**Product:** servo-hydraulic strength and fatigue test rig for vehicle seats, recliners and slide rails.

**Who needs it**
- A test-equipment integrator, who installs each rig in one seat maker's laboratory with his own pump unit, control cabinet and fence.
- Volume: 10 a year.

**Loading**
- 20 kN dynamic, push and pull; 32 kN at stall.
- 150 mm stroke, 0.4 m/s.
- Loading pad up to 20 kg; seat and fixture 3,000 N on the bed.
- Force reading within 1 %.
- 1.5 million full-force cycles before the first frame inspection.

**Working space**
- Loading point adjustable from 400 to 1,250 mm above the bed and over 700 mm of width.
- Force direction must follow a moving backrest: 15° up and down, 10° sideways.
- Specimens up to 1.3 m wide; 900 mm of free bed ahead of the loading point.
- One person resets the loading point in 30 minutes, without a shop crane.

**Site**
- Plain, uneven concrete floor; no anchors, and no test force into the building.
- Floor space 2.4 × 2.8 m without hoses; height 2.6 m; mass 4.5 t.
- Indoors, with foam crumbs and fabric dust.

**Must connect to**
- Oil at 21 MPa and 40 L/min: M22 × 1.5 pressure and return, M5 drain.
- Cabinet: 24 V, bridge amplifier, ±40 mA valve driver; three M12 signal plugs.
- The laboratory's fixtures: M16 screws on a 200 mm grid.

**Cost and maker**
- Build cost up to €45,000, without pump unit and cabinet.
- The maker is a small test-machine builder. Large pieces go to an outside machine shop, and there is no budget for tooling that serves only this product.

The designer's answer:

**What the seat does to the frame**

The worst case is 32 kN at stall, pushed or pulled roughly level, high up and to one side. The floor may take none of it, so seat and actuator must share one closed frame. Everything else is hand work between tests.

The bed comes first. A solid slab 2 × 2.5 m and 260 mm high would weigh 10 t, against 4.5 t allowed. A casting needs a pattern that ten rigs a year can't pay for. I weld a 40 mm top onto 20 mm skirts and slotted ribs, 205 mm deep, all laser-cut S235 except the flame-cut top. A pull at 1.4 m bends the bed with about 46 kN m. Counting the long ribs at half depth where they are slotted, the section modulus is near 890 cm³, so the skirts' lower edges see about 52 MPa. S235 yields at 225 MPa, so it bears that. The top starts at 45 mm and loses 5 mm on an outside mill after welding and stress relief. Nine pads touch the floor. Four screw feet level the bed, and then the pads are packed.

Above the bed I compare two plain posts with posts braced by raking legs. At the end of its 400 mm travel the actuator loads the nearer post with 32 × (728 + 400)/1,456 = 24.8 kN. Alone, a 200 × 200 × 12.5 post sees 24.8 × 1.375 = 34 kN m, or 64 MPa at its foot. That is safe once, but at 20 kN it means ±40 MPa on a weld, millions of times. So each post gets a 200 × 200 × 10 leg leaning back 17°, joined to it by a long foot plate and a top member. Twelve M20 bolts and two dowels hold each foot. The portal is sawn S355 box section, welded together. Its soles and rail pads are milled in the same outside trip, which is cheaper than aligning loose frames by hand.

**Moving the loading point by hand**

Motors for height and width would each need a drive, a brake and guarding, for moves made a few times a day. The cost aim rules them out. A bought 750 kg lever hoist lifts the crossbeam and a crank moves the carriage.

The crossbeam is a 120 × 200 × 8 box. Taken as simply supported, it sees 32 × 1.456/4 = 11.6 kN m, about 62 MPa without help from the guide plate. A tilted actuator also twists it, so a 10 mm plate in each end keeps the box square.

I hang the hoist on the actuator's nose, not on the beam, because the same chain, left slack, then catches the nose when a specimen breaks. That the hoist bears this jerk must be worked out before release; otherwise a separate sling has to take it. The price is a pull 629 mm ahead of the rails. A plain shoe 300 mm long jams once friction exceeds 300/(2 × 629) = 0.24, which dusty steel can reach. So each shoe runs on two cam followers in a track, and two eccentric rollers on the rail's face deal with the sideways offset. For a test, four M16 bolts a shoe draw T-nuts against the rail. At 230 N m they give 72 kN each, hence 43 kN of grip at a friction of 0.15, against 24.8. Behind the rail, one 16 mm dowel alone would carry that at 123 MPa, and there are five.

The moving parts weigh about 250 kg, a third of the hoist's rating. While they hang, a 16 mm spring plunger keeps the actuator level. In a free lift it sees at most 2.4 × 428/45 = 23 kN, or 114 MPa in shear. Hauling on against the top stop with the hoist's full 7.5 kN would triple that, and clamps left tight load the pin the same way. So the hoist is bought with an overload clutch in its lever drive, set to slip at 3.5 kN, above the 2.4 kN of the lift. The pin then sees at most 3.5 × 428/45 = 33 kN, or 166 MPa. Before release a load test must show that the plunger bears this; if it doesn't, the clutch is set lower.

The carriage hooks round a milled guide plate with two gibs. A Tr30 × 6 screw with a bronze nut moves it and locks itself. I allow 1.5 kN of friction, which asks 33 N at the 140 mm crank. Four M16 clamp screws at 60 N m hold it in tests: even at a greasy 0.1 they grip with 15 kN, against 32 × sin 15° = 8.3 kN.

**An actuator that follows the backrest**

A single-rod cylinder of 63 mm bore and 45 mm rod would pull 32 kN but extend at only 0.21 m/s on 40 L/min. With the rod running through both ends, both sides have 1,527 mm². That gives 32 kN at 21 MPa and 0.436 m/s each way. At 20 kN the oil needs 13.1 MPa, which leaves 7.9 MPa for valve and lines. Cushions of 12 mm lie outside the 150 mm stroke.

A rigid mount would load the rod sideways as the backrest swings. I put the cylinder in a gimbal with ±20° of tilt and ±15° of swivel, on four sealed, PTFE-lined GE25 spherical bearings. Shims preload them, since play would knock at every reversal. At stall each 25 mm pin journal bends at 16 kN × 10 mm/1,534 mm³ = 104 MPa, so the pins are 42CrMo4. Lock nuts hold the aim while the seat is connected: 2 × 78 kN × 0.15 × 84 mm is about 2 kN m, against less than 0.5 from a 20 kg pad and the actuator's own weight. Then they are backed off and the plunger is pulled, and the actuator works as a free strut. At 42 mm diameter over 1,035 mm it buckles near 295 kN. The short M27 necks take something off that, but against 32 kN the margin stays large.

Barrel, caps and rod are 42CrMo4: barrel and rod turned and ground, the caps milled and bored. Four M12 tie rods at 65 N m clamp with about 108 kN, against 59 kN of oil on a cap. A double-lip wiper keeps crumbs out. The manifold is milled 7075 and carries a bought servo valve and a small accumulator.

I could work out force from oil pressure, but seal friction would be in the reading. A 50 kN load cell sits in line ahead of the rod instead, and an LVDT runs inside the rod's bore.

**Lines, assembly and service**

Pressure hose, return hose, drain and three screened cables hang from the actuator, cross the bevelled rear edge of the bed and end at a connector block and a socket bracket on the rear skirt. Their floor loop is the slack for the lift. Each socket is coded differently.

Bed, portal and beam are welded, relieved, machined and painted first. The portal is bolted on, and its dowel holes are reamed in place. Then come rails, shoes, beam and carriage. The cylinder is built on a clean bench and pinned into the gimbal, and hoist and lines come last. Glands, valve and load cell are all screwed on, so they can be replaced.

**Against the brief**

- Force, speed, stroke: met for 20 kN, 0.436 m/s and 150 mm. Stall isn't shown: the oil gives 32.06 kN, less seal friction still to be worked out. A slimmer rod would add area.
- Pad of 20 kg and 3,000 N on the bed: met. The tilt locks hold the pad, and 3 kN × 2.4 m/4 puts 2 MPa on the bed.
- Loading point: met with the actuator level and straight, 300 to 1,400 mm high and 800 mm wide.
- Angles: met for a test that starts level and straight; the gimbal allows ±20° and ±15°, the rod eye's ball ±12° sideways on a level pin, and 15° of tilt clears bed and hoist at the heights asked. Missed for a test that starts at an angle near the edge of the field: at mid-stroke, 15° upward needs a loading point above 545 mm, 15° downward one below 1,155 mm, and 10° inward one within 235 mm of the middle. Before release I ask the buyer whether tests must start like that at the edges: the pivot would then have to reach from 155 to 1,495 mm in height and 515 mm to each side, which takes a taller, wider portal and shoes that go lower. The model has none of these.
- Specimen width: met, 1,480 mm between foot plates. Free bed: met, 1,014 mm with the rod fully out.
- Floor space: met, 2,103 × 2,540 mm with crank handle and connector block. The hose loops lie about 0.6 m behind the bed.
- Height: met, 2,290 mm.
- Mass: met. I allowed 3.55 t, and the pieces add up to about 3.7 t.
- Floor and connections: met, with a closed frame on packed pads, M22 × 1.5 and M5 ports, three M12 sockets and M16 holes every 200 mm.
- Crumbs and dust: to be tested. Rod and pivots are sealed; guide and lead screw are open, and may need covers.
- Force within 1 %: to be tested. The cell also feels the mass ahead of it: 23 kg at 10 m/s² is 0.23 kN, or 1.2 % of 20 kN, which the controller must correct; I ask the buyer whether his can.
- 1.5 million cycles: to be tested. I estimate about two million with traverse and tilt at their ends. The welds to watch are the posts' feet, the outer corners of the beam pads and the side skirts' floor pads, whose life must be worked out before release.
- Reset in 30 minutes: to be tested. At 6 mm a turn, 700 mm takes 117 turns of the crank. The hoist's strokes for 850 mm remain to be counted.
- Cost: not costed; before release every piece must be priced against the €45,000. Hand movements, stock sections, laser-cut plate and bought bearings, hoist and screw serve it, and none needs special tooling.

design.py (build123d, millimetres) builds the pieces and their assembly, and ends with product, the parts list, where each made piece names the folder of its shop programs. Its other words: bodies: what moves as one, the first standing still; joins: how the copies of a body hold; joints: a tree, each at 0 in the pose drawn; stops: copies that meet at the end of a range; couples: gears, screws, belts and cables; cables: drawn only; order: each copy with the way it comes from, and how far; show: about six seconds of the product at work; carries: the load of its use; yearly: how many are made in a year; spec: the ratings, loads, sizes and flows of such a product; drives: what moves each axis; tools: tool points with their payload. Part 1 of 3:

FILE: design.py
"""Servo-hydraulic strength and fatigue rig for vehicle seat parts.

A welded portal stands on a ribbed bed. A crossbeam is hoisted along its rear posts and clamped; a carriage is
cranked along the beam; a gimbal on the carriage aims a through-rod servo cylinder (63/45, 32 kN at 21 MPa).
"""
from dataclasses import dataclass
from functools import cache
from math import cos, degrees, radians, sin, tan

from build123d import *


PLAY = 0.05  # a side, between machined faces that slide
X, Y, Z = Vector(1, 0, 0), Vector(0, 1, 0), Vector(0, 0, 1)
SIDES = (-1, 1)

# Bed
BED_W, BED_L, OVERHANG = 2000, 2500, 50
TOP_STOCK, TOP_T = 45, 40
HOSE_BEVEL = 6  # on the rear edge, where the hoses slide
WEB_H, WEB_T, SLOT_PLAY = 205, 20, 0.4
PAD_W, PAD_L, PAD_T = 165, 270, 15
LONG_RIB_X, CROSS_RIB_Y = (-780, -260, 260, 780), (-800, -400, 0, 400, 800)  # rib grid
GRID = 200  # M16 fixture holes
# Four feet level the bed, each turned by a long key through the fixture hole above it; the pads are then packed
JACK_AT, JACK_Z, JACK_D, JACK_H, JACK_DISC = (700, 1100), 25, 20, 90, (80, 14)
SKIRT_W, SKIRT_L = BED_W - 2 * OVERHANG, BED_L - 2 * OVERHANG
BED_H = PAD_T + WEB_H + TOP_T

# Portal
FRAME_X = 870
FOOT_W, FOOT_L, FOOT_STOCK, FOOT_T = 260, 1500, 30, 25
FOOT_Y = (BED_L - FOOT_L) / 2
FOOT_BOLTS = [(x, y) for y in (-718, -280, 330, 718) for x in (-95, 0, 95)]
FOOT_DOWELS = [(0, -180), (0, 230)]
LEG_BOX, POST_BOX, HEAD_BOX, RUNWAY_BOX = (200, 200, 10), (200, 200, 12.5), (200, 250, 10), (80, 180, 6)
CORNER = 1.5  # outer radius of a hot-finished box, in walls
POST_Y, POST_H = 1000, 1705
LEG_Y, LEG_RAKE = -75, 17
LEG_L = POST_H / cos(radians(LEG_RAKE))
HEAD_REAR, HEAD_L, END_CAP_T = 1112, 874, 8
SPAN = 2 * FRAME_X - POST_BOX[0]
FOOT_TOP = BED_H + FOOT_T
HEAD_Z = FOOT_TOP + POST_H + HEAD_BOX[1] / 2
RUNWAY_Z = HEAD_Z + 23
VENT_D = 20  # under each leg and post
RATING_PLATE, RATING_UP = (90, 55, 1), 1035

# Lift: heights of the beam's centre above the bed
LIFT_LOW, LIFT_HIGH, LIFT_SET = 300, 1400, 515
SHOE_L, SHOE_T, SHOE_PLAY = 300, 25, 0.1
STOP_L, STOP_H = 30, 30
RAIL_L, RAIL_W, RAIL_STOCK, RAIL_T = LIFT_HIGH - LIFT_LOW + SHOE_L + 2 * STOP_L, 140, 40, 36
RAIL_Z = BED_H + (LIFT_LOW + LIFT_HIGH) / 2
RAIL_SCREWS = [(160 * (k - 3.5), 0) for k in range(8)]
RAIL_DOWELS = [(320 * k, 0) for k in range(-2, 3)]  # they carry the test force into the post
RAIL_STOPS = [(s * (RAIL_L - STOP_L) / 2, 0) for s in SIDES]
SLOT_Y, THROAT, LIP, UNDERCUT_W, UNDERCUT_H = 44, 18, 18, 30, 12  # T-slot DIN 650-18
RAIL_PAD_STOCK, RAIL_PAD_T = 10, 6  # a strip under each rail, milled in the welded portal
T_NUT_L = 56
# The chain pulls 0.6 m ahead of the rails, so each shoe runs on two cam followers KR30 in a track
FOLLOWER_D, FOLLOWER_W, FOLLOWER_HEAD, FOLLOWER_STUD, FOLLOWER_X = 30, 14, 15.2, (12, 25), 128
TRACK_W, TRACK_DEPTH = FOLLOWER_D + 0.2, 16
NUT_RECESS_D, FOLLOWER_SEAT_T = 28, 15
# It pulls up to 0.51 m beside the beam's middle too: a cam follower KRVE26 at each end of a shoe rolls on the rail's face.
# Its eccentric collar sets it proud of the sole by half the shoe's play
SIDE_ROLLER_D, SIDE_ROLLER_W, SIDE_ROLLER_HEAD, SIDE_ROLLER_STUD, SIDE_ROLLER_COLLAR = 26, 12, 13.2, (10, 23), (13, 10)
SIDE_ROLLER_X, SIDE_ROLLER_Z = 168, (SIDE_ROLLER_D - SHOE_PLAY) / 2
EAR_END, EAR_Y, EAR_ROOT, EAR_RELIEF = SIDE_ROLLER_X + SIDE_ROLLER_D / 2, (32, 46), 6, 2
TICK_PITCH, TICK_W, TICK_DEPTH = 20, 1, 0.3  # height scale, read at the shoe's upper edge
TICKS = [(RAIL_L / 2 - STOP_L - k * TICK_PITCH, 5 if k % 5 else 9) for k in range((LIFT_HIGH - LIFT_LOW) // TICK_PITCH + 1)]
SHOE_BOLT_X = 125
BEAM_BOX = (120, 200, 8)
SOLE_X = SPAN / 2 - RAIL_PAD_T - RAIL_T - SHOE_PLAY
BEAM_L = 1398
# A plate in each end keeps the box square under a tilted actuator; it is let in by the leg of its fillet weld
END_PLATE_T, END_PLATE_IN, END_PLATE_PLAY = 10, 8, 0.2  # dressed to fit its tube
# Each shoe is set to its rail with a feeler, then bolted by its flange to a milled pad behind the beam
BEAM_PAD_X, BEAM_PAD_W, BEAM_PAD_STOCK, BEAM_PAD_T = (590, 692), 180, 12, 8
BEAM_BACK = BEAM_BOX[0] / 2 + BEAM_PAD_T
FLANGE_W, FLANGE_H, FLANGE_T, FLANGE_ROOT, FLANGE_BOLT_Z, FLANGE_BOLT_X = 190, 85, 20, 4, 62, (-70, -30, 30, 70)
SHOE_FRONT, SHOE_BACK = -BEAM_BOX[0] / 2, BEAM_BACK + FLANGE_T

# Traverse
TRAVERSE, CARRIAGE_SET = 400, 40
GUIDE_L, GUIDE_H, GUIDE_STOCK, GUIDE_T = 1270, 240, 25, 20
GUIDE_VENTS = [(a * 620, b * 50) for a in SIDES for b in SIDES]  # for the gap behind the plate; it is also held by them for milling
LAND_W, LAND_DEPTH = 14, 3  # machined behind both edges, for the gibs
CARRIAGE_W, CARRIAGE_H, CARRIAGE_STOCK, CARRIAGE_T, WINDOW_D = 330, 300, 25, 24.5, 130
GIB_Z, GIB_T, GIB_LIP, GIB_SCREW_X = 135, 38, 12, (-125, -88, 88, 125)
GIB_OUT, GIB_FACE = CARRIAGE_H / 2 - GIB_Z, GUIDE_H / 2 + PLAY - GIB_Z
GIB_IN, GIB_REBATE = GUIDE_H / 2 - GIB_LIP - GIB_Z, GUIDE_T - LAND_DEPTH + 2 * PLAY
NIPPLE_X = 40  # grease for the guide
CLAMPS = [(a * 135, b * 85) for a in SIDES for b in SIDES]
CLAMP_PAD_T = 8
SCREW_D, SCREW_LEAD, SCREW_OFF, SHOULDER_D, SHOULDER_L, EXTENSION_D = 30, 6, 50, 26, 3, 19  # Tr30x6 behind the beam
BLOCK_X, BLOCK_T, BLOCK_FOOT, BLOCK_BOSS, BLOCK_SCREW, BLOCK_BORE = 616, 30, (17, 130), 32, 52, 41
SCREW_BEARING = (20, 47, 14)  # 6204
NUT_D, NUT_L, NUT_FLANGE_D, NUT_FLANGE_T, NUT_PCD = 38, 46, 62, 14, 50
YOKE_T, YOKE_GAP = 25, 3
CRANK_X, CRANK_R, CRANK_T, CRANK_HUB, CRANK_EYE, CRANK_SET = 1000, 140, 20, 20, 13, -160

SWIVEL, SWIVEL_SET, TILT = 15, -7, 20
PIN_D, PIN_FLANGE_D, PIN_FLANGE_T, PIN_PCD = 30, 56, 8, 44
# Each pin is pressed into its lug or cheek and runs in a sealed, PTFE-lined spherical bearing GE25 (ISO 12240-1)
JOURNAL_D, JOURNAL_L, SPHERE_D, BUSH_D, BUSH_L, BUSH_SEAT, BUSH_BACK_D = 25, 20, 35.5, 42, 16, 20, 36
BUSH_MID = BUSH_SEAT - BUSH_L / 2
SEAT_GRIP, SHAFT_GRIP = 0.02, 0.012  # interference of the bought bearings: N7 in their seats, k5 on their shafts
SHIM_T = 1  # under each pin's flange; chosen from 0.8 to 1.2, it preloads the two bearings of an axis against each other
LUG_W, LUG_T, LUG_REACH, LUG_NOSE, LUG_R = 140, 30, 96, 48, 30
LUG_SCREW_X, LUG_DOWEL_X = (-50, 0, 50), (-25, 25)
CAP_W = 120
BRIDGE_W, BRIDGE_D, BRIDGE_T, BRIDGE_Z = CAP_W + 2 * PLAY, 90, 35, 62
BRIDGE_SCREW, BRIDGE_DOWEL = 30, 15
BRIDGE_BEVEL = 8  # on both inner edges, so that the LVDT's lead passes at full tilt
GIMBAL_H = BRIDGE_Z + BRIDGE_T
LUG_Z = GIMBAL_H + PLAY
CHEEK_T, CHEEK_NOSE = LUG_T, (100, 52)
SWIVEL_LOCK_R, SWIVEL_LOCK_D, TILT_LOCK_R, TILT_LOCK_D = 47, 12, 84, 16
LOCK_STUD = {12: (15, 50), 16: (20, 55)}  # DIN 939: screwed in, standing out
# A spring plunger in the left cheek holds the actuator level while the hoist carries the beam by it
PLUNGER_R, PLUNGER_D, PLUNGER_THREAD, PLUNGER_IN, PLUNGER_PULL = 45, 16, (24, 2), 15, 17

# Cylinder, its inside; stations (_S) run forward from the pivot
BORE, ROD_D, ROD_BORE, WORKING_STROKE, PISTON_L = 63, 45, 25, 150, 30
CUSHION_L, CUSHION_D, CUSHION_PLAY = 12, 52, 0.07  # 11 mm of overlap slow the piston from 0.44 to about 0.1 m/s against the full 32 kN
STROKE = WORKING_STROKE + 2 * CUSHION_L
CAP_L, CAP_CHAMFER, SPIGOT_D, SPIGOT_L, BARREL_D = 75, 6, 75, 14, 80
PORT_D, PORT_AT = 8, 30
TIE_RODS = [(a * 45, b * 45) for a in SIDES for b in SIDES]
GLAND_D, GLAND_T, GLAND_PCD, GLAND_NOSE = 100, 20, 80, CAP_L - SPIGOT_L
BEARING_AT, BEARING_D, BEARING_L, DRAIN_AT = 22, 50, 30, 69  # bush ISO 3547
TAIL_S, TAIL_H, TAIL_SLOPE, TAIL_BORE, TAIL_SEAT = -30, 76, (65, 90), 48, 52
TUBE_D, TUBE_L, TUBE_FLANGE_T, TUBE_SPIGOT, TUBE_END, TUBE_PCD = 56, 64, 8, 4, 10, 66
BARREL_L = STROKE + PISTON_L
REAR_S = 195  # inner faces of the caps
FRONT_S = REAR_S + BARREL_L - 2 * SPIGOT_L
TRUNNION_S, PISTON_S = REAR_S - CAP_L, (REAR_S + FRONT_S) / 2
ROD_TAIL_S, ROD_NOSE_S, ROD_NOSE, ROD_FLATS = 6, 576, (42, 16), (36, 14)  # the seals pass clear over the flats
TIE_IN, TIE_OUT, TIE_THREAD, TIE_HOLE = 17, 20, 30, 12.5
TIE_L = FRONT_S + CAP_L + TIE_OUT - TRUNNION_S + TIE_IN
LVDT_L, LVDT_D, CORE_D, CORE_ROD_D, CORE_S, CORE_GUIDE_S = 320, 16, 6, 4, (20, 120), 317

# Force train, threaded M27x2
TRAIN_D, TRAIN_PITCH, TRAIN_IN = 27, 2, 30
SPIRAL_D, SPIRAL_T, CELL_D, CELL_T = 56, 14, 120, 66
CELL_PLUG = (CELL_D / 2 + 24, 0, 45)
PUSH_D, PUSH_L, PUSH_FLATS = 42, 175, (36, 30)
EYE_REACH, EYE_D, EYE_T, BALL_D, BALL_T, BALL_BORE, BALL_TILT = 103, 66, 25, 48, 35, 28, 12
CELL_S = ROD_NOSE_S + SPIRAL_T
PUSH_S = CELL_S + CELL_T + SPIRAL_T
EYE_S = PUSH_S + PUSH_L + EYE_REACH

# Manifold, about the port of the rear cap; y runs rearward
MANIFOLD_X, MANIFOLD_Y, MANIFOLD_H = (-60, 132), (-49, 31), 45
VALVE_PORT_R, VALVE_SCREW, VALVE_PIN = 11.1, (32.5, 22.2), (12.7, 9.9)  # valve face ISO 10372 size 04
GALLERY_D, GALLERY_Y, GALLERY_Z, PRESSURE_X = 10.5, -9, MANIFOLD_H / 2, 103
HOSE_PORT = 22  # M22x1.5, ISO 9974-1
PORT_SCREWS = [(a * 24, b * 22) for a in SIDES for b in SIDES]
PORT_DOWELS = [(s * 24, 0) for s in SIDES]  # they take the 4.2 kN with which the oil in the pipe pushes the manifold back
FACE_SEAL = (14, 1.5)
PIPE_D, PIPE_Z, PIPE_IN, PIPE_FLOAT = 16, 16, 14, 0.5  # the pipe floats at each end
PIPE_S = REAR_S - PORT_AT - MANIFOLD_Y[0] - PIPE_IN + PIPE_FLOAT
PIPE_L = FRONT_S + PIPE_IN - PIPE_FLOAT - PIPE_S
CREST_W, CREST_Y, LIFT_EYE_AT = 44, 96, 57  # the front cap rises to take the pipe and the lifting eye

# A clamp under each cap grips the three cables
CABLE_D, CABLE_PITCH, CABLE_SQUEEZE = 5, 9, 0.3
CLEAT, CLEAT_SCREW_X = (50, 20, 10), 18

# Connector block and socket bracket on the rear skirt, where the pump unit and the cabinet plug in
CONNECTOR_X, CONNECTOR_Z, CONNECTOR = 620, 115, (170, 90, 40)
CONNECTOR_OUT, CONNECTOR_SCREW, EARTH_X = 66, 73, 540
CONNECTOR_PORTS = {"return": -42, "pressure": 0, "drain": 42}
BRACKET_X, BRACKET_LEG, BRACKET_T, BRACKET_L, BRACKET_OUT = -450, 50, 6, 120, 32
SOCKET_THREAD, SOCKET_L, SOCKETS = (16, 1.5), 50, {"load cell": -40, "LVDT": 0, "valve": 40}

# Hoist hanger
HANGER_W, HANGER_T, HANGER_Z = 175, 10, (-163, 152)
HANGER_GAP = RUNWAY_BOX[0] + 2
ROLLER_D, ROLLER_X, ROLLER_SPACER_T = 50, 62, 2.5
ROLLER_L = HANGER_GAP - 2 * ROLLER_SPACER_T
ROLLER_BEARING = (12, 32, 10)  # 6201
STAY_D, STUD_L = 18, 30
ROLLERS = [(s * ROLLER_X, (RUNWAY_BOX[1] + ROLLER_D) / 2) for s in SIDES]
STAYS = [(-48, -100.5), (48, -100.5), (0, -126)]  # two keep the hanger down, set in wide holes to clear the runway; the third carries the hoist
HOIST_D, HOIST_DROP, SHEAVE_R, HOOK_H = 120, 84, 19, 120

PITCH = {4: 0.7, 5: 0.8, 6: 1, 8: 1.25, 10: 1.5, 12: 1.75, 16: 2, 20: 2.5}
CLEARANCE = {5: 5.5, 6: 6.6, 8: 9, 10: 11, 12: 13.5, 16: 17.5, 20: 22}
CAP_HEAD = {5: (8.5, 4), 6: (10, 5), 8: (13, 6), 10: (16, 8), 12: (18, 10)}
HEX_HEAD = {4: (7, 2.8), 8: (13, 5.3), 10: (16, 6.4), 12: (18, 7.5), 16: (24, 10), 20: (30, 12.5)}
WASHER = {8: (8.4, 16, 1.6), 10: (10.5, 20, 2), 12: (13, 24, 2.5), 16: (17, 30, 3), 20: (21, 37, 3)}
SLOT_WASHER = {12: (13, 35, 5), 16: (17, 45, 6)}  # DIN 6340
LEAD_IN, DRILL_POINT = 0.5, 140
RAMP_ANGLE, O_RING_RAMP = 20, 1  # every edge that a seal is pushed over, as ISO 3601-2


# ---------------------------------------------------------------- holes

@dataclass(frozen=True)
class Drilling:
    """A hole from `at` into the face that looks along `out`; kind is drill, tap, ream or bore. ramps: for seals, at the mouth and the far end."""
    at: Vector
    out: Vector
    kind: str
    d: float
    depth: float
    through: bool = False
    recess: tuple = (0, 0)
    fine: float = 0
    ramps: tuple = (0, 0)

    @property
    def pitch(self):
        return self.fine or PITCH[self.d]

    @property
    def drill_d(self):
        return round(self.d - self.pitch + 0.01, 1) if self.kind == "tap" else self.d - 0.2 * (self.kind == "ream")

    @property
    def drill_depth(self):
        return self.depth + (3 * self.pitch if self.kind == "tap" else 1 * (self.kind == "ream"))

    @property
    def seat(self):
        """Where a screw's head bears."""
        return Plane(self.at - self.out * self.recess[1], z_dir=self.out).location


def ramp_length(rise):
    return rise / tan(radians(RAMP_ANGLE))


def holes(kind, d, depth, out, level, spots, **more):
    """Equal holes in the face at `level` along `out`; spots give the two other coordinates, in the order x, y, z."""
    k = [abs(v) for v in out].index(1)
    return [Drilling(Vector(*p[:k], level, *p[k:]), out, kind, d, depth, **more) for p in spots]


def screw_holes(d, depth, out, level, spots, sunk=0):
    recess = (CAP_HEAD[d][0] + (2 if d > 8 else 1), sunk) if sunk else (0, 0)
    return holes("drill", CLEARANCE[d], depth, out, level, spots, through=True, recess=recess)


def ring(pcd, count, start=0):
    turns = [radians(start + 360 * k / count) for k in range(count)]
    return [(pcd / 2 * cos(a), pcd / 2 * sin(a)) for a in turns]


def on_bed(spots):
    return [(s * FRAME_X + x, FOOT_Y + y) for s in SIDES for x, y in spots]


FIXTURE_GRID = [(x, y) for x in range(-900, 901, GRID) for y in range(-1100, 1101, GRID)
                if abs(x) < FRAME_X - FOOT_W / 2 or y < FOOT_Y - FOOT_L / 2]
BED_HOLES = (holes("tap", 16, TOP_T, Z, TOP_T, FIXTURE_GRID, through=True)
             + holes("tap", 20, TOP_T, Z, TOP_T, on_bed(FOOT_BOLTS), through=True))
BED_DOWEL_HOLES = holes("ream", 16, TOP_T, Z, TOP_T, on_bed(FOOT_DOWELS), through=True)
JACK_HOLES = holes("tap", JACK_D, WEB_T, Z, WEB_T, [(0, 0)], through=True)
BRACKET_SCREWS = [(BRACKET_OUT, s * 20) for s in SIDES]
EARTH_HOLES = holes("tap", 8, WEB_T, -Z, 0, [(EARTH_X, CONNECTOR_Z - PAD_T)], through=True)
REAR_SKIRT_HOLES = (EARTH_HOLES + holes("tap", 10, WEB_T, -Z, 0, [(CONNECTOR_X, CONNECTOR_Z - PAD_T + s * CONNECTOR_SCREW) for s in SIDES], through=True)
                    + holes("tap", 8, WEB_T, -Z, 0, [(BRACKET_X + x, CONNECTOR_Z - PAD_T + z) for x, z in BRACKET_SCREWS], through=True))
FOOT_BOLT_HOLES = screw_holes(20, FOOT_T, Z, FOOT_T, FOOT_BOLTS)
FOOT_VENTS = holes("drill", VENT_D, FOOT_T, Z, FOOT_T, [(0, LEG_Y - FOOT_Y), (0, POST_Y - FOOT_Y)], through=True)
FOOT_DOWEL_HOLES = holes("ream", 16, FOOT_T, Z, FOOT_T, FOOT_DOWELS, through=True)
POST_HOLES, POST_DOWEL_HOLES = (holes(kind, d, POST_BOX[2], X, POST_BOX[0] / 2, [(0, RAIL_Z - FOOT_TOP + x) for x, _ in spots], through=True)
                                for kind, d, spots in (("tap", 12, RAIL_SCREWS + RAIL_STOPS), ("ream", 16, RAIL_DOWELS)))
RAIL_PAD_HOLES = holes("tap", 12, RAIL_PAD_T, Z, RAIL_PAD_T, RAIL_SCREWS + RAIL_STOPS, through=True)
RAIL_PAD_DOWEL_HOLES = holes("ream", 16, RAIL_PAD_T, Z, RAIL_PAD_T, RAIL_DOWELS, through=True)
SIDE_MEMBER_HOLES = holes("drill", 8, HEAD_BOX[2], -Y, -HEAD_BOX[1] / 2, [(0, HEAD_REAR - POST_Y)], through=True)  # weld vents
TOP_BEAM_HOLES = holes("drill", 8, HEAD_BOX[2], X, HEAD_BOX[0] / 2, [(0, 60)], through=True)
RUNWAY_HOLES = holes("drill", 8, RUNWAY_BOX[2], X, RUNWAY_BOX[0] / 2, [(0, 60)], through=True)

RAIL_FLOOR = RAIL_T - TRACK_DEPTH
RAIL_SCREW_HOLES = screw_holes(12, RAIL_FLOOR, Z, RAIL_FLOOR, RAIL_SCREWS, sunk=13)
RAIL_HOLES = RAIL_SCREW_HOLES + screw_holes(12, RAIL_FLOOR, Z, RAIL_FLOOR, RAIL_STOPS)
RAIL_DOWEL_HOLES = holes("ream", 16, RAIL_FLOOR, Z, RAIL_FLOOR, RAIL_DOWELS, through=True)
STOP_HOLES = screw_holes(12, STOP_H, Z, STOP_H, [(0, 0)], sunk=13)
SHOE_BOLTS = [(a * SHOE_BOLT_X, b * SLOT_Y) for a in SIDES for b in SIDES]
SHOE_BOLT_HOLES = screw_holes(16, SHOE_T, Z, SHOE_T, SHOE_BOLTS)
FLANGE_BOLT_HOLES = screw_holes(16, FLANGE_T, Y, SHOE_BACK, [(x, FLANGE_BOLT_Z) for x in FLANGE_BOLT_X])
SHOE_HOLES = (SHOE_BOLT_HOLES + FLANGE_BOLT_HOLES
              + holes("ream", FOLLOWER_STUD[0], SHOE_T, Z, SHOE_T, [(s * FOLLOWER_X, 0) for s in SIDES], through=True, recess=(NUT_RECESS_D, SHOE_T - FOLLOWER_SEAT_T))
              + holes("ream", SIDE_ROLLER_COLLAR[0], EAR_Y[1] - EAR_Y[0], Y, EAR_Y[1], [(s * SIDE_ROLLER_X, SIDE_ROLLER_Z) for s in SIDES], through=True))

YOKE_X = -CARRIAGE_W / 2 - YOKE_T
STOP_SCREW_X = YOKE_X + YOKE_T + TRAVERSE + CAP_HEAD[8][0] / 2  # on the left, the yoke stops against the beam's pad
STOP_SCREW_HOLES = holes("tap", 8, BEAM_BOX[2], X, BEAM_BOX[0] / 2, [(70, BEAM_L / 2 + STOP_SCREW_X)], through=True)
BEAM_TAPS = {16: [(SOLE_X - FLANGE_BOLT_Z, y) for y in FLANGE_BOLT_X], 8: [(BLOCK_X, s * BLOCK_SCREW) for s in SIDES]}  # through pad and box
BEAM_PAD_HOLES = [h for d, spots in BEAM_TAPS.items() for h in holes("tap", d, BEAM_PAD_T, Z, BEAM_PAD_T, [(x - BEAM_PAD_X[0], y) for x, y in spots], through=True)]
BEAM_HOLES = STOP_SCREW_HOLES + [h for d, spots in BEAM_TAPS.items()
                                 for h in holes("tap", d, BEAM_BOX[2], X, BEAM_BOX[0] / 2, [(y, BEAM_L / 2 + s * x) for s in SIDES for x, y in spots], through=True)]
END_PLATE_HOLES = holes("drill", 8, END_PLATE_T, Z, END_PLATE_T, [(0, 0)], through=True)  # weld vent
GUIDE_HOLES = holes("drill", 6, GUIDE_T, Z, GUIDE_T, GUIDE_VENTS, through=True)
LUG_MIDS = [s * (LUG_Z + LUG_T / 2) for s in (1, -1)]
GIB_SCREW_HOLES = screw_holes(12, CARRIAGE_T, Z, CARRIAGE_T, [(x, s * GIB_Z) for s in SIDES for x in GIB_SCREW_X])
LUG_SCREW_HOLES = screw_holes(12, CARRIAGE_T, -Z, 0, [(x, y) for y in LUG_MIDS for x in LUG_SCREW_X], sunk=13)
CARRIAGE_HOLES = (GIB_SCREW_HOLES + LUG_SCREW_HOLES
                  + holes("ream", 8, CARRIAGE_T, -Z, 0, [(x, y) for y in LUG_MIDS for x in LUG_DOWEL_X], through=True)
                  + holes("tap", 16, CARRIAGE_T, -Z, 0, CLAMPS, through=True, recess=(20, CLAMP_PAD_T + 0.5)))
GREASE_WAYS = [(s * NIPPLE_X, GIB_REBATE / 2) for s in SIDES]
NIPPLE_HOLES = holes("tap", 6, 8, Y, GIB_OUT, GREASE_WAYS)
GIB_HOLES = (holes("tap", 12, GIB_T, -Z, 0, [(x, 0) for x in GIB_SCREW_X], through=True)
             + NIPPLE_HOLES + holes("drill", 3, GIB_OUT - GIB_FACE, Y, GIB_OUT, GREASE_WAYS, through=True)
             + [h for s in SIDES for h in holes("tap", 10, 18, X * s, s * CARRIAGE_W / 2, [(0, GIB_T / 2)])])
CARRIAGE_Y, SCREW_Y = -BEAM_BOX[0] / 2 - GUIDE_T - PLAY, BEAM_BACK + SCREW_OFF
YOKE_SCREW_HOLES = screw_holes(10, YOKE_T, -Z, 0, [(CARRIAGE_Y + GIB_T / 2, s * GIB_Z) for s in SIDES])
YOKE_HOLES = YOKE_SCREW_HOLES + holes("tap", 6, YOKE_T, -Z, 0, [(SCREW_Y + x, y) for x, y in ring(NUT_PCD, 6, 30)], through=True)
NUT_HOLES = screw_holes(6, NUT_FLANGE_T, Z, NUT_FLANGE_T, ring(NUT_PCD, 6, 30))
BLOCK_SCREW_HOLES = screw_holes(8, BLOCK_FOOT[0], X, BLOCK_FOOT[0] - SCREW_OFF, [(s * BLOCK_SCREW, BLOCK_T / 2) for s in SIDES])
BLOCK_HOLES = (BLOCK_SCREW_HOLES + holes("bore", SCREW_BEARING[1] - SEAT_GRIP, SCREW_BEARING[2], Z, BLOCK_T, [(0, 0)])
               + holes("drill", BLOCK_BORE, BLOCK_T - SCREW_BEARING[2], Z, BLOCK_T - SCREW_BEARING[2], [(0, 0)], through=True))
CRANK_HOLES = (holes("ream", EXTENSION_D, CRANK_T, Z, CRANK_T, [(0, 0)], through=True)
               + holes("tap", 10, CRANK_T, Z, CRANK_T, [(CRANK_R, 0)], through=True)
               + holes("ream", 6, 2 * CRANK_HUB, Y, CRANK_HUB, [(0, CRANK_T / 2)], through=True))

LUG_HOLES = (holes("bore", PIN_D, LUG_T, Z, LUG_T, [(0, 0)], through=True)
             + holes("tap", 6, 14, Z, LUG_T, ring(PIN_PCD, 3, -30))
             + holes("tap", 12, 22, Y, LUG_REACH, [(x, LUG_T / 2) for x in LUG_SCREW_X])
             + holes("ream", 8, 13, Y, LUG_REACH, [(x, LUG_T / 2) for x in LUG_DOWEL_X]))
SWIVEL_LOCKS = [(s * SWIVEL_LOCK_R, 0) for s in SIDES]
BRIDGE_HOLES = (holes("bore", BUSH_D - SEAT_GRIP, BUSH_SEAT, Z, BRIDGE_T, [(0, 0)])
                + holes("drill", BUSH_BACK_D, BRIDGE_T - BUSH_SEAT, Z, BRIDGE_T - BUSH_SEAT, [(0, 0)], through=True)
                + holes("tap", SWIVEL_LOCK_D, BRIDGE_T, Z, BRIDGE_T, SWIVEL_LOCKS, through=True)
                + [h for s in SIDES for h in holes("tap", 12, 21, X * s, s * BRIDGE_W / 2, [(b * BRIDGE_SCREW, BRIDGE_T / 2) for b in SIDES])
                   + holes("ream", 8, 13, X * s, s * BRIDGE_W / 2, [(-BRIDGE_DOWEL, BRIDGE_T / 2)])])
BRIDGE_MID = BRIDGE_Z + BRIDGE_T / 2
CHEEK_DOWELS = [(BRIDGE_DOWEL, s * BRIDGE_MID) for s in SIDES]
CHEEK_SCREW_HOLES = screw_holes(12, CHEEK_T, Z, CHEEK_T, [(a * BRIDGE_SCREW, b * BRIDGE_MID) for a in SIDES for b in SIDES], sunk=13)
CHEEK_HOLES = (CHEEK_SCREW_HOLES + holes("bore", PIN_D, CHEEK_T, Z, CHEEK_T, [(0, 0)], through=True)
               + holes("tap", 6, 14, Z, CHEEK_T, ring(PIN_PCD, 3, 60))
               + holes("tap", PLUNGER_THREAD[0], CHEEK_T, Z, CHEEK_T, [(PLUNGER_R, 0)], through=True, fine=PLUNGER_THREAD[1])
               + holes("ream", 8, CHEEK_T, Z, CHEEK_T, CHEEK_DOWELS, through=True))
PIN_SCREWS = ring(PIN_PCD, 3, 60)
PIN_SCREW_HOLES = screw_holes(6, PIN_FLANGE_T, -Z, 0, PIN_SCREWS)
PIN_HOLES = PIN_SCREW_HOLES + holes("tap", 10, 15, -Z, 0, [(0, 0)])  # for a puller

REAR_DRAIN_S, FRONT_DRAIN_S = REAR_S - SPIGOT_L - DRAIN_AT, FRONT_S + SPIGOT_L + DRAIN_AT
TRUNNION_BORES = (holes("drill", TAIL_BORE, TRUNNION_S - TAIL_S, -Z, TAIL_S, [(0, 0)], through=True)
                  + holes("drill", BUSH_BACK_D, CAP_W, X, CAP_W / 2, [(0, 0)], through=True))
TRUNNION_HOLES = (holes("bore", GLAND_D, GLAND_T + 1, Z, TRUNNION_S, [(0, 0)])
                  + holes("tap", 12, TIE_IN + 3, Z, TRUNNION_S, TIE_RODS)
                  + holes("bore", TAIL_SEAT, TUBE_SPIGOT + 1, -Z, TAIL_S, [(0, 0)])
                  + holes("tap", 5, 10, -Z, TAIL_S, ring(TUBE_PCD, 4, 45))
                  + holes("drill", 11, (CAP_W - GLAND_D) / 2 + 1, -Y, -CAP_W / 2, [(0, REAR_DRAIN_S)], through=True)
                  + holes("ream", PLUNGER_D, PLUNGER_IN + 2, -X, -CAP_W / 2, [(0, PLUNGER_R)])
                  + [h for s in SIDES for h in holes("bore", BUSH_D - SEAT_GRIP, BUSH_SEAT, X * s, s * CAP_W / 2, [(0, 0)])
                     + holes("tap", TILT_LOCK_D, 24, X * s, s * CAP_W / 2, [(0, TILT_LOCK_R)])])
GLAND_SEAT = holes("bore", BORE, GLAND_NOSE, -Z, SPIGOT_L, [(0, 0)], through=True, ramps=(0, O_RING_RAMP))
CAP_HOLES = (holes("bore", SPIGOT_D, SPIGOT_L, -Z, 0, [(0, 0)], ramps=(O_RING_RAMP, 0)) + GLAND_SEAT
             + holes("drill", TIE_HOLE, CAP_L, Z, CAP_L, TIE_RODS, through=True)
             + holes("tap", 8, 17, Z, CAP_L, ring(GLAND_PCD, 6))
             + holes("tap", 5, 10, -Y, -CAP_W / 2, [(s * CLEAT_SCREW_X, CAP_L / 2) for s in SIDES]))
REAR_CAP_HOLES = (CAP_HOLES + holes("drill", PORT_D, (CAP_W - BORE) / 2 + 1, Y, CAP_W / 2, [(0, PORT_AT)], through=True)
                  + holes("tap", 6, 12, Y, CAP_W / 2, [(x, PORT_AT + y) for x, y in PORT_SCREWS])
                  + holes("ream", 6, 8, Y, CAP_W / 2, [(x, PORT_AT + y) for x, y in PORT_DOWELS]))
FRONT_CAP_HOLES = (CAP_HOLES + holes("drill", PORT_D, CREST_Y - BORE / 2 + 1, Y, CREST_Y, [(0, PORT_AT)], through=True)
                   + holes("tap", 12, 15, Y, CREST_Y, [(0, PORT_AT)], fine=1.5)
                   + holes("tap", 16, 31, Y, CREST_Y, [(0, LIFT_EYE_AT)])
                   + holes("bore", PIPE_D, PIPE_IN, -Z, 0, [(0, CAP_W / 2 + PIPE_Z)], ramps=(O_RING_RAMP, 0))
                   + holes("drill", PORT_D - 0.5, PORT_AT, -Z, 0, [(0, CAP_W / 2 + PIPE_Z)]))
GLAND_L = GLAND_NOSE + GLAND_T
GLAND_SCREW_HOLES = screw_holes(8, GLAND_T, Z, GLAND_L, ring(GLAND_PCD, 6), sunk=9)
GLAND_HOLES = (GLAND_SCREW_HOLES + holes("drill", PORT_D, 7, Y, BORE / 2, [(0, PORT_AT - SPIGOT_L)], through=True)
               + holes("tap", 5, 8, -Y, -GLAND_D / 2 + 0.5, [(0, DRAIN_AT)])
               + holes("drill", 3, 28, -Y, -GLAND_D / 2, [(0, DRAIN_AT)], through=True, recess=(12, 0.5)))
TUBE_SCREW_HOLES = screw_holes(5, TUBE_FLANGE_T, Z, TUBE_SPIGOT + TUBE_FLANGE_T, ring(TUBE_PCD, 4, 45))
TUBE_HOLES = TUBE_SCREW_HOLES + holes("drill", 4, TUBE_END, Z, TUBE_SPIGOT + TUBE_L, [(s * 20, 0) for s in SIDES], through=True)  # breathers

VALVE_Y = -VALVE_PORT_R
VALVE_SCREWS = [(a * VALVE_SCREW[0], b * VALVE_SCREW[1]) for a in SIDES for b in SIDES]
VALVE_PORTS = ring(2 * VALVE_PORT_R, 4)  # P, A, T, B
MANIFOLD_SCREW_HOLES = screw_holes(6, MANIFOLD_H, Z, MANIFOLD_H, PORT_SCREWS, sunk=10)
MANIFOLD_HOLES = (MANIFOLD_SCREW_HOLES + holes("ream", 6, 9, -Z, 0, PORT_DOWELS)
                  + holes("drill", 3.5, 4, Z, MANIFOLD_H, [(VALVE_PIN[0], VALVE_Y + VALVE_PIN[1])])
                  + holes("tap", 8, 17, Z, MANIFOLD_H, [(x, VALVE_Y + y) for x, y in VALVE_SCREWS])
                  + holes("drill", PORT_D, MANIFOLD_H, -Z, 0, [(0, 0)], through=True, recess=FACE_SEAL)
                  + holes("drill", PORT_D, MANIFOLD_H - GALLERY_Z + 4, Z, MANIFOLD_H, [(s * VALVE_PORT_R, VALVE_Y) for s in SIDES])
                  + holes("drill", PORT_D, MANIFOLD_H - PIPE_Z + 5, Z, MANIFOLD_H, [(0, 2 * VALVE_Y)])
                  + holes("bore", PIPE_D, PIPE_IN, -Y, MANIFOLD_Y[0], [(0, PIPE_Z)], ramps=(O_RING_RAMP, 0))
                  + holes("drill", PORT_D - 0.5, 2 * VALVE_Y - MANIFOLD_Y[0], -Y, MANIFOLD_Y[0], [(0, PIPE_Z)])
                  + holes("tap", HOSE_PORT, MANIFOLD_H, Z, MANIFOLD_H, [(PRESSURE_X, GALLERY_Y)], through=True, fine=1.5)
                  + holes("tap", 12, 15, X, MANIFOLD_X[1], [(GALLERY_Y, GALLERY_Z)], fine=1.5)
                  + holes("drill", GALLERY_D, MANIFOLD_X[1] - VALVE_PORT_R, X, MANIFOLD_X[1], [(GALLERY_Y, GALLERY_Z)])
                  + holes("tap", HOSE_PORT, 17, -X, MANIFOLD_X[0], [(GALLERY_Y, GALLERY_Z)], fine=1.5)
                  + holes("drill", GALLERY_D, -MANIFOLD_X[0] - VALVE_PORT_R, -X, MANIFOLD_X[0], [(GALLERY_Y, GALLERY_Z)]))
CLEAT_HOLES = screw_holes(5, CLEAT[2], Z, CLEAT[2], [(s * CLEAT_SCREW_X, 0) for s in SIDES])
BRACKET_SCREW_HOLES = screw_holes(8, BRACKET_T, Y, BRACKET_T, BRACKET_SCREWS)
SOCKET_HOLES = holes("tap", SOCKET_THREAD[0], BRACKET_T, -X, 0, [(BRACKET_OUT, z) for z in SOCKETS.values()], through=True, fine=SOCKET_THREAD[1])
CONNECTOR_SCREW_HOLES = screw_holes(10, CONNECTOR[1], Y, CONNECTOR[1], [(s * CONNECTOR_SCREW, CONNECTOR[2] / 2) for s in SIDES], sunk=25)
CONNECTOR_HOLES = (CONNECTOR_SCREW_HOLES
                   + holes("tap", HOSE_PORT, CONNECTOR[2], Z, CONNECTOR[2], [(CONNECTOR_PORTS[k], CONNECTOR_OUT) for k in ("return", "pressure")], through=True, fine=1.5)
                   + holes("drill", 4.2, CONNECTOR[2], Z, CONNECTOR[2], [(CONNECTOR_PORTS["drain"], CONNECTOR_OUT)], through=True)
                   + holes("tap", 5, 8, Z, CONNECTOR[2], [(CONNECTOR_PORTS["drain"], CONNECTOR_OUT)])
                   + holes("tap", 5, 8, -Z, 0, [(CONNECTOR_PORTS["drain"], CONNECTOR_OUT)]))
HANGER_HOLES = (holes("drill", 12.2, HANGER_T, Z, HANGER_T, ROLLERS + STAYS[2:], through=True)
                + holes("drill", CLEARANCE[12], HANGER_T, Z, HANGER_T, STAYS[:2], through=True))


# ---------------------------------------------------------------- turned sections

@dataclass(frozen=True)
class Turned:
    """A round piece along z from 0. outside, inside: (diameter, length) in a row; grooves: (root diameter, from, width).

    ramps, inner_ramps: the z of the edges that a seal is pushed over.
    """
    outside: tuple
    inside: tuple = ()
    grooves: tuple = ()
    inner_grooves: tuple = ()
    chamfer: float = 1
    ramps: tuple = ()
    inner_ramps: tuple = ()
    ramp: float = 1.5

    @property
    def length(self):
        return sum(length for _, length in self.outside)

    def line(self, inner=False):
        """(radius, z) along the outside or the bore, with a chamfer or a ramp on every edge that stands out."""
        steps, ramps, way = (self.inside, self.inner_ramps, -1) if inner else (self.outside, self.ramps, 1)
        radii = [-way * 1e3, *(d / 2 for d, _ in steps), -way * 1e3]

        def edge(r, z, beside, onward):
            drop = max(way * (r - beside), 0)
            rise = min(self.ramp, drop) if z in ramps else min(self.chamfer, drop / 2)
            run = ramp_length(rise) if z in ramps else rise
            return [(r - way * rise, z), (r, z + onward * run)][::onward] if rise > 0.2 else [(r, z)]

        points, z = [], 0
        for before, after, (d, length) in zip(radii, radii[2:], steps):
            points += edge(d / 2, z, before, 1) + edge(d / 2, z + length, after, -1)
            z += length
        return list(dict.fromkeys((round(r, 4), round(z, 4)) for r, z in points))


PIN_SEAT_L = SHIM_T + LUG_T + PLAY + BUSH_MID - JOURNAL_L / 2
PIN = Turned(((PIN_FLANGE_D, PIN_FLANGE_T), (PIN_D + 0.03, PIN_SEAT_L), (JOURNAL_D + SHAFT_GRIP, JOURNAL_L + 1)), grooves=((PIN_D - 0.6, PIN_FLANGE_T, 2),))
CLAMP_PAD = Turned(((19.8, CLAMP_PAD_T),), chamfer=0.5)
ROD_REAR = PISTON_S - PISTON_L / 2 - CUSHION_L - ROD_TAIL_S
ROD_FRONT = ROD_NOSE_S - ROD_NOSE[1] - PISTON_S - PISTON_L / 2 - CUSHION_L
PISTON_AT = PISTON_S - ROD_TAIL_S
PISTON_SEAL = (52, PISTON_AT - 2.1, 4.2)  # housing ISO 7425-1
GUIDE_RINGS = [(BORE - 3.1, PISTON_AT + s * 8 - 2.1, 4.2) for s in SIDES]  # housing ISO 10766
ROD_FIT, CHROME = 0.03, 0.04  # on the diameter; chrome on its two running lengths brings the rod to f7, as the bushes ask
ROD_GROUND = ROD_D - ROD_FIT - CHROME
CUSHION = (CUSHION_D - CUSHION_PLAY, CUSHION_L)
ROD_L = ROD_NOSE_S - ROD_TAIL_S
ROD = Turned(((ROD_GROUND, ROD_REAR), CUSHION, (BORE - 0.4, PISTON_L), CUSHION, (ROD_GROUND, ROD_FRONT), ROD_NOSE), ((ROD_BORE, ROD_L),),
             (PISTON_SEAL, *GUIDE_RINGS), chamfer=0.5, ramps=(0, ROD_L - ROD_NOSE[1]))
ROD_THREAD_L = TRAIN_IN + 6
BARREL = Turned(((SPIGOT_D - 0.04, SPIGOT_L + 1), (BARREL_D, BARREL_L - 2 * SPIGOT_L - 2), (SPIGOT_D - 0.04, SPIGOT_L + 1)), ((BORE, BARREL_L),),
                ((70, 4, 4), (70, BARREL_L - 8, 4)), inner_ramps=(0, BARREL_L))
ROD_SEAL, WIPER, WIPER_LIP = (56, 56, 4.2), (53, 73.5, 5), (48, 3.5)  # housings ISO 7425-2 and ISO 6195 C
GLAND = Turned(((BORE - 0.04, GLAND_NOSE), (GLAND_D - 0.06, GLAND_T)),
               ((CUSHION_D, BEARING_AT), (BEARING_D, BEARING_L), (ROD_D + 0.3, GLAND_L - BEARING_AT - BEARING_L - WIPER_LIP[1]), WIPER_LIP),
               ((58, 40, 4),), (ROD_SEAL, (49, DRAIN_AT - 2, 4), WIPER), 0.5)
CORE_GUIDE = Turned(((ROD_BORE - 0.4, 12),), ((CORE_ROD_D - 0.1, 12),), chamfer=0.6)  # it centres the core in the rod's bore
LVDT_THREAD = 20
LVDT_TUBE = Turned(((TAIL_SEAT - 0.05, TUBE_SPIGOT), (TAIL_H, TUBE_FLANGE_T), (TUBE_D, TUBE_L - TUBE_FLANGE_T)),
                   ((ROD_D + 2, TUBE_SPIGOT + TUBE_L - TUBE_END), (LVDT_THREAD - 1.5, TUBE_END)), chamfer=0.6)
TIE_ROD = Turned(((12, TIE_L),), chamfer=1.2)
PIPE_END = (PIPE_D - 0.06, PIPE_IN)
PIPE = Turned((PIPE_END, (PIPE_D + 2, PIPE_L - 2 * PIPE_END[1]), PIPE_END), ((PORT_D, PIPE_L),), ((13, 4, 2.8), (13, PIPE_L - 6.8, 2.8)), chamfer=0.6)
STUD = Turned(((TRAIN_D, 2 * TRAIN_IN + SPIRAL_T),), chamfer=1.5)
STUD_HOLES = holes("tap", 4, 10, -Z, 0, [(0, 0)])
PUSH_REAR = TRAIN_IN + SPIRAL_T
PUSH_ROD = Turned(((TRAIN_D, PUSH_REAR), (PUSH_D, PUSH_L), (TRAIN_D, 40)), grooves=((24, PUSH_REAR - 5, 5), (24, PUSH_REAR + PUSH_L, 5)), chamfer=1.5)
BEARING_W = ROLLER_BEARING[2]
ROLLER_SEAT = (ROLLER_BEARING[1] - 0.01, BEARING_W)  # M7
ROLLER = Turned(((ROLLER_D, ROLLER_L),), (ROLLER_SEAT, (27, ROLLER_L - 2 * BEARING_W), ROLLER_SEAT), chamfer=0.5)
AXLE_END, HANGER_THREAD = STUD_L + ROLLER_SPACER_T + BEARING_W, 22
AXLE = Turned(((12, AXLE_END), (17, ROLLER_L - 2 * BEARING_W), (12, AXLE_END)))
ROLLER_SPACER = Turned(((17, ROLLER_SPACER_T),), ((12.2, ROLLER_SPACER_T),), chamfer=0.3)
STAY = Turned(((12, STUD_L), (STAY_D, HANGER_GAP), (12, STUD_L)))


# ---------------------------------------------------------------- features shared by the pieces

def spin(points, mode=Mode.ADD, plane=Plane.XZ):
    """Revolves an outline of (radius, height) about the plane's upright axis."""
    with BuildSketch(plane) as section:
        Polygon(*points, align=None)
    revolve(section.sketch, Axis(plane.origin, plane.y_dir), mode=mode)


def post(d, z0, z1, mode=Mode.ADD, plane=Plane.XY):
    with BuildSketch(plane.offset(z0)) as section:
        Circle(d / 2)
    extrude(section.sketch, z1 - z0, mode=mode)


def hexagon(flats, z0, z1, mode=Mode.ADD, plane=Plane.XY):
    with BuildSketch(plane.offset(z0)) as section:
        RegularPolygon(flats / 2, 6, major_radius=False)
    extrude(section.sketch, z1 - z0, mode=mode)


def turn(piece):
    outside, inside = piece.line(), piece.line(True) or [(0, 0), (0, piece.length)]
    spin(outside + inside[::-1])
    for root, z, width in piece.grooves:
        spin([(root / 2, z), (root, z), (root, z + width), (root / 2, z + width)], Mode.SUBTRACT)
    for root, z, width in piece.inner_grooves:
        post(root, z, z + width, Mode.SUBTRACT)


def hole_section(h):
    r, (recess_d, sunk), lead = h.d / 2, h.recess, LEAD_IN * (h.kind != "drill")
    (rise, run), (far_rise, far_run) = ((ramp, ramp_length(ramp)) if ramp else (lead, lead) for ramp in h.ramps)
    mouth = [(recess_d / 2, 0), (recess_d / 2, -sunk), (r, -sunk)] if sunk else [(r + rise, 0), (r, -run)] if lead else [(r, 0)]
    if h.through or h.kind == "bore":
        end = [(r, far_run - h.depth), (r + far_rise, -h.depth)] if h.through and h.kind == "bore" else [(r, -h.depth)]
        return (0, 0), *mouth, *end, (0, -h.depth)
    step = [(r, -h.depth), (h.drill_d / 2, -h.depth)] if lead else []
    return (0, 0), *mouth, *step, (h.drill_d / 2, -h.drill_depth), (0, -h.drill_depth - h.drill_d / 2 / tan(radians(DRILL_POINT / 2)))


@cache
def hole_room(section):
    with BuildPart() as room:
        spin(section)
    return room.part


def drill(table):
    if table:
        add([Plane(h.at, z_dir=h.out).location * hole_room(hole_section(h)) for h in table], mode=Mode.SUBTRACT)


def oblong(xs, ys, radius=0, bevel=0):
    """A rectangle between two x and two y; a single number is a width about 0."""
    (x0, x1), (y0, y1) = (v if isinstance(v, tuple) else (-v / 2, v / 2) for v in (xs, ys))
    with BuildSketch() as shape:
        Polygon((x0, y0), (x1, y0), (x1, y1), (x0, y1), align=None)
        if radius:
            fillet(shape.vertices(), radius)
        if bevel:
            chamfer(shape.vertices(), bevel)
    return shape.sketch


def plate(outline, thickness, table=()):
    with BuildPart() as piece:
        extrude(outline, thickness, dir=Z)
        drill(table)
    return piece.part


def round_piece(section, table=()):
    with BuildPart() as piece:
        turn(section)
        drill(table)
    return piece.part


def box_section(size):
    w, h, wall = size
    with BuildSketch() as section:
        RectangleRounded(w, h, CORNER * wall)
        RectangleRounded(w - 2 * wall, h - 2 * wall, (CORNER - 1) * wall, mode=Mode.SUBTRACT)
    return section.sketch


def lock_slot(radius, screw_d, swing, middle=0, play=0.5):
    """A curved slot whose ends stop the lock screw at the given swing."""
    half = swing - degrees(play / radius)
    with BuildSketch() as slot:
        with BuildLine():
            arc = CenterArc((0, 0), radius, middle - half, 2 * half)
        SlotArc(arc, screw_d + 2 * play)
    return slot.sketch


# ---------------------------------------------------------------- bed and portal

def make_bed_top():
    with BuildPart() as piece:
        extrude(oblong(BED_W, BED_L, 5), TOP_T)
        with BuildSketch(Plane.YZ):
            Polygon((BED_L / 2, TOP_T), (BED_L / 2 - HOSE_BEVEL, TOP_T), (BED_L / 2, TOP_T - HOSE_BEVEL), align=None)
        extrude(amount=BED_W / 2, both=True, mode=Mode.SUBTRACT)
        drill(BED_HOLES + BED_DOWEL_HOLES)
    return piece.part


def make_front_skirt():
    return plate(oblong(SKIRT_W, (0, WEB_H)), WEB_T)


def make_rear_skirt():
    return plate(oblong(SKIRT_W, (0, WEB_H)), WEB_T, REAR_SKIRT_HOLES)


def make_side_skirt():
    return plate(oblong(SKIRT_L - 2 * WEB_T, (0, WEB_H)), WEB_T)


def rib(length, crossings, edge):
    """A rib with half-depth slots from one edge, where the others cross it."""
    with BuildPart() as piece:
        with BuildSketch():
            add(oblong(length, (0, WEB_H)))
            with Locations(*[(x, edge) for x in crossings]):
                Rectangle(WEB_T + SLOT_PLAY, WEB_H + SLOT_PLAY, mode=Mode.SUBTRACT)
        extrude(amount=WEB_T)
    return piece.part


def make_long_rib():
    return rib(SKIRT_L - 2 * WEB_T, CROSS_RIB_Y, 0)


def make_cross_rib():
    return rib(SKIRT_W - 2 * WEB_T, LONG_RIB_X, WEB_H)


def make_corner_pad():
    return plate(oblong(PAD_W, PAD_W, 2), PAD_T)


def make_middle_pad():
    return plate(oblong(PAD_L, PAD_W, 2), PAD_T)


def make_jack_plate():
    """It fills the corner between the outer long rib and the skirt."""
    return plate(oblong(2 * (LONG_RIB_X[-1] - WEB_T / 2 - JACK_AT[0]), 2 * (SKIRT_L / 2 - WEB_T - JACK_AT[1]), bevel=12), WEB_T, JACK_HOLES)


def make_foot_plate():
    return plate(oblong(FOOT_W, FOOT_L, 5), FOOT_T, FOOT_BOLT_HOLES + FOOT_VENTS + FOOT_DOWEL_HOLES)


def make_leg():
    level = Vector(0, -sin(radians(LEG_RAKE)), cos(radians(LEG_RAKE)))
    with BuildPart() as piece:
        extrude(Pos(0, 0, -LEG_BOX[1]) * box_section(LEG_BOX), LEG_L + 2 * LEG_BOX[1])
        split(bisect_by=Plane((0, 0, 0), z_dir=level), keep=Keep.TOP)
        split(bisect_by=Plane((0, 0, LEG_L), z_dir=level), keep=Keep.BOTTOM)
    return piece.part


def make_post():
    return plate(box_section(POST_BOX), POST_H, POST_HOLES + POST_DOWEL_HOLES)


def make_rail_pad():
    return plate(oblong(RAIL_L, RAIL_W), RAIL_PAD_T, RAIL_PAD_HOLES + RAIL_PAD_DOWEL_HOLES)


def make_side_member():
    return plate(box_section(HEAD_BOX), HEAD_L, SIDE_MEMBER_HOLES)


def make_end_cap():
    return plate(oblong(*HEAD_BOX[:2], CORNER * HEAD_BOX[2]), END_CAP_T)


def make_top_beam():
    return plate(box_section(HEAD_BOX), SPAN, TOP_BEAM_HOLES)


def make_runway():
    return plate(box_section(RUNWAY_BOX), SPAN, RUNWAY_HOLES)


def make_rating_plate():
    return plate(oblong(*RATING_PLATE[:2], 3), RATING_PLATE[2])


def make_connector_block():
    return plate(oblong(CONNECTOR[0], (0, CONNECTOR[1]), bevel=2), CONNECTOR[2], CONNECTOR_HOLES)

def make_socket_bracket():
    with BuildPart() as piece:
        with BuildSketch():
            add(oblong((0, BRACKET_LEG), (0, BRACKET_T)))
            add(oblong((0, BRACKET_T), (0, BRACKET_LEG)))
        extrude(amount=BRACKET_L / 2, both=True)
        drill(BRACKET_SCREW_HOLES + SOCKET_HOLES)
    return piece.part


# ---------------------------------------------------------------- lift and traverse

def make_rail():
    with BuildPart() as piece:
        with BuildSketch(Plane.YZ):
            add(oblong(RAIL_W, (0, RAIL_T)))
            add(oblong(TRACK_W, (RAIL_FLOOR, RAIL_T)), mode=Mode.SUBTRACT)
            for s in SIDES:
                add(Pos(s * SLOT_Y, RAIL_T) * oblong(THROAT, (-LIP, 0)), mode=Mode.SUBTRACT)
                add(Pos(s * SLOT_Y, RAIL_T - LIP) * oblong(UNDERCUT_W, (-UNDERCUT_H, 0)), mode=Mode.SUBTRACT)
        extrude(amount=RAIL_L / 2, both=True)
        with BuildSketch(Plane.XY.offset(RAIL_T)):
            add([Pos(x, RAIL_W / 2) * SlotOverall(2 * length, TICK_W, 90, mode=Mode.PRIVATE) for x, length in TICKS])
        extrude(amount=-TICK_DEPTH, mode=Mode.SUBTRACT)
        drill(RAIL_HOLES + RAIL_DOWEL_HOLES)
    return piece.part


def make_end_stop():
    return plate(oblong(STOP_L, FOLLOWER_D, bevel=2), STOP_H, STOP_HOLES)


def sole_outline():
    with BuildSketch() as outline:
        add(oblong(SHOE_L, (SHOE_FRONT, SHOE_BACK)))
        add(oblong(2 * EAR_END, EAR_Y))
        fillet([v for v in outline.vertices() if abs(v.X) < SIDE_ROLLER_X and 0 < v.Y < BEAM_BACK], EAR_ROOT)
    return outline.sketch


def make_shoe():
    """x runs along the rail, y rearward, z from the sole toward the beam."""
    with BuildPart() as piece:
        extrude(sole_outline(), SHOE_T)
        for s in SIDES:
            extrude(Pos(s * SHOE_L, 0) * oblong(SHOE_L, RAIL_W), EAR_RELIEF, mode=Mode.SUBTRACT)
        with BuildSketch(Plane.YZ) as flange:
            add(oblong((BEAM_BACK, SHOE_BACK), (0, FLANGE_H)))
            add(oblong((0, SHOE_BACK), (0, SHOE_T)))
            fillet([v for v in flange.vertices() if (v.X, v.Y) == (BEAM_BACK, SHOE_T)], FLANGE_ROOT)
        extrude(amount=FLANGE_W / 2, both=True)
        drill(SHOE_HOLES)
    return piece.part


def make_crossbeam():
    return plate(box_section(BEAM_BOX), BEAM_L, BEAM_HOLES)


def make_beam_end_plate():
    w, h, wall = BEAM_BOX
    inset = 2 * (wall + END_PLATE_PLAY)
    return plate(oblong(w - inset, h - inset, (CORNER - 1) * wall), END_PLATE_T, END_PLATE_HOLES)


def make_beam_pad():
    return plate(oblong((0, BEAM_PAD_X[1] - BEAM_PAD_X[0]), BEAM_PAD_W), BEAM_PAD_T, BEAM_PAD_HOLES)


def make_guide_plate():
    with BuildPart() as piece:
        extrude(oblong(GUIDE_L, GUIDE_H), GUIDE_T)
        for s in SIDES:
            extrude(Pos(0, s * (GUIDE_H - LAND_W) / 2) * oblong(GUIDE_L, LAND_W), LAND_DEPTH, mode=Mode.SUBTRACT)
        drill(GUIDE_HOLES)
    return piece.part


def carriage_outline():
    with BuildSketch() as outline:
        RectangleRounded(CARRIAGE_W, CARRIAGE_H, 3)
        Circle(WINDOW_D / 2, mode=Mode.SUBTRACT)  # room for the sensor's lead
    return outline.sketch


def make_carriage_plate():
    return plate(carriage_outline(), CARRIAGE_T, CARRIAGE_HOLES)


def make_gib():
    with BuildPart() as piece:
        extrude(oblong(CARRIAGE_W, (GIB_IN, GIB_OUT)), GIB_T)
        extrude(oblong(CARRIAGE_W, (GIB_IN, GIB_FACE)), GIB_REBATE, mode=Mode.SUBTRACT)
        drill(GIB_HOLES)
    return piece.part


def yoke_outline():
    back, top, nose = BEAM_BOX[0] / 2 + YOKE_GAP, CARRIAGE_H / 2, SCREW_Y + 42
    with BuildSketch() as outline:
        Polygon((CARRIAGE_Y, -top), (back + 30, -top), (nose, -30), (nose, 30), (back + 30, top), (CARRIAGE_Y, top), align=None)
        add(oblong((CARRIAGE_Y, back), 2 * (GIB_Z - GIB_OUT) + 4), mode=Mode.SUBTRACT)
        fillet(outline.vertices(), 8)
    return outline.sketch


def make_yoke():
    with BuildPart() as piece:
        extrude(yoke_outline(), YOKE_T)
        with Locations((SCREW_Y, 0)):
            Hole(NUT_D / 2 + 0.25)
        drill(YOKE_HOLES)
    return piece.part


def block_outline():
    foot_t, foot_w = BLOCK_FOOT
    with BuildSketch() as outline:
        Circle(BLOCK_BOSS)
        add(oblong((-SCREW_OFF, 0), 2 * BLOCK_BOSS))
        add(oblong((-SCREW_OFF, foot_t - SCREW_OFF), foot_w))
        fillet([v for v in outline.vertices() if v.X < -1 and abs(v.Y) < BLOCK_BOSS + 1], 10.5)
    return outline.sketch


def make_bearing_block():
    return plate(block_outline(), BLOCK_T, BLOCK_HOLES)


def make_clamp_pad():
    return round_piece(CLAMP_PAD)


def crank_outline():
    lean = (CRANK_HUB - CRANK_EYE) / CRANK_R
    (ax, ay), (bx, by) = ((x + r * lean, r * (1 - lean ** 2) ** 0.5) for x, r in ((0, CRANK_HUB), (CRANK_R, CRANK_EYE)))
    with BuildSketch() as outline:
        with BuildLine():
            ThreePointArc((ax, ay), (-CRANK_HUB, 0), (ax, -ay))
            Line((ax, -ay), (bx, -by))
            ThreePointArc((bx, -by), (CRANK_R + CRANK_EYE, 0), (bx, by))
            Line((bx, by), (ax, ay))
        make_face()
    return outline.sketch


def make_crank():
    return plate(crank_outline(), CRANK_T, CRANK_HOLES)


# ---------------------------------------------------------------- gimbal

def lug_outline():
    with BuildSketch() as outline:
        add(oblong(LUG_W, (-LUG_NOSE, LUG_REACH)))
        fillet(outline.vertices().group_by(Axis.Y)[0], LUG_R)
        for middle in (0, 180):
            add(lock_slot(SWIVEL_LOCK_R, SWIVEL_LOCK_D, SWIVEL, middle), mode=Mode.SUBTRACT)
    return outline.sketch


def make_lug():
    return plate(lug_outline(), LUG_T, LUG_HOLES)


def bridge_outline():
    return oblong(BRIDGE_W, BRIDGE_D, bevel=1)


def make_bridge():
    with BuildPart() as piece:
        extrude(bridge_outline(), BRIDGE_T, dir=Z)
        with BuildSketch(Plane.YZ):
            with GridLocations(BRIDGE_D, 0, 2, 1):
                RegularPolygon(BRIDGE_BEVEL, 4)
        extrude(amount=BRIDGE_W, both=True, mode=Mode.SUBTRACT)
        drill(BRIDGE_HOLES)
    return piece.part


def cheek_outline():
    half, (nose, nose_h) = BRIDGE_D / 2, CHEEK_NOSE
    with BuildSketch() as outline:
        Polygon((-half, -GIMBAL_H), (half, -GIMBAL_H), (nose, -nose_h), (nose, nose_h), (half, GIMBAL_H), (-half, GIMBAL_H), align=None)
        fillet(outline.vertices().group_by(Axis.X)[-1], 30)
        add(lock_slot(TILT_LOCK_R, TILT_LOCK_D, TILT), mode=Mode.SUBTRACT)
    return outline.sketch


def make_cheek():
    return plate(cheek_outline(), CHEEK_T, CHEEK_HOLES)


def make_pivot_pin():
    return round_piece(PIN, PIN_HOLES)
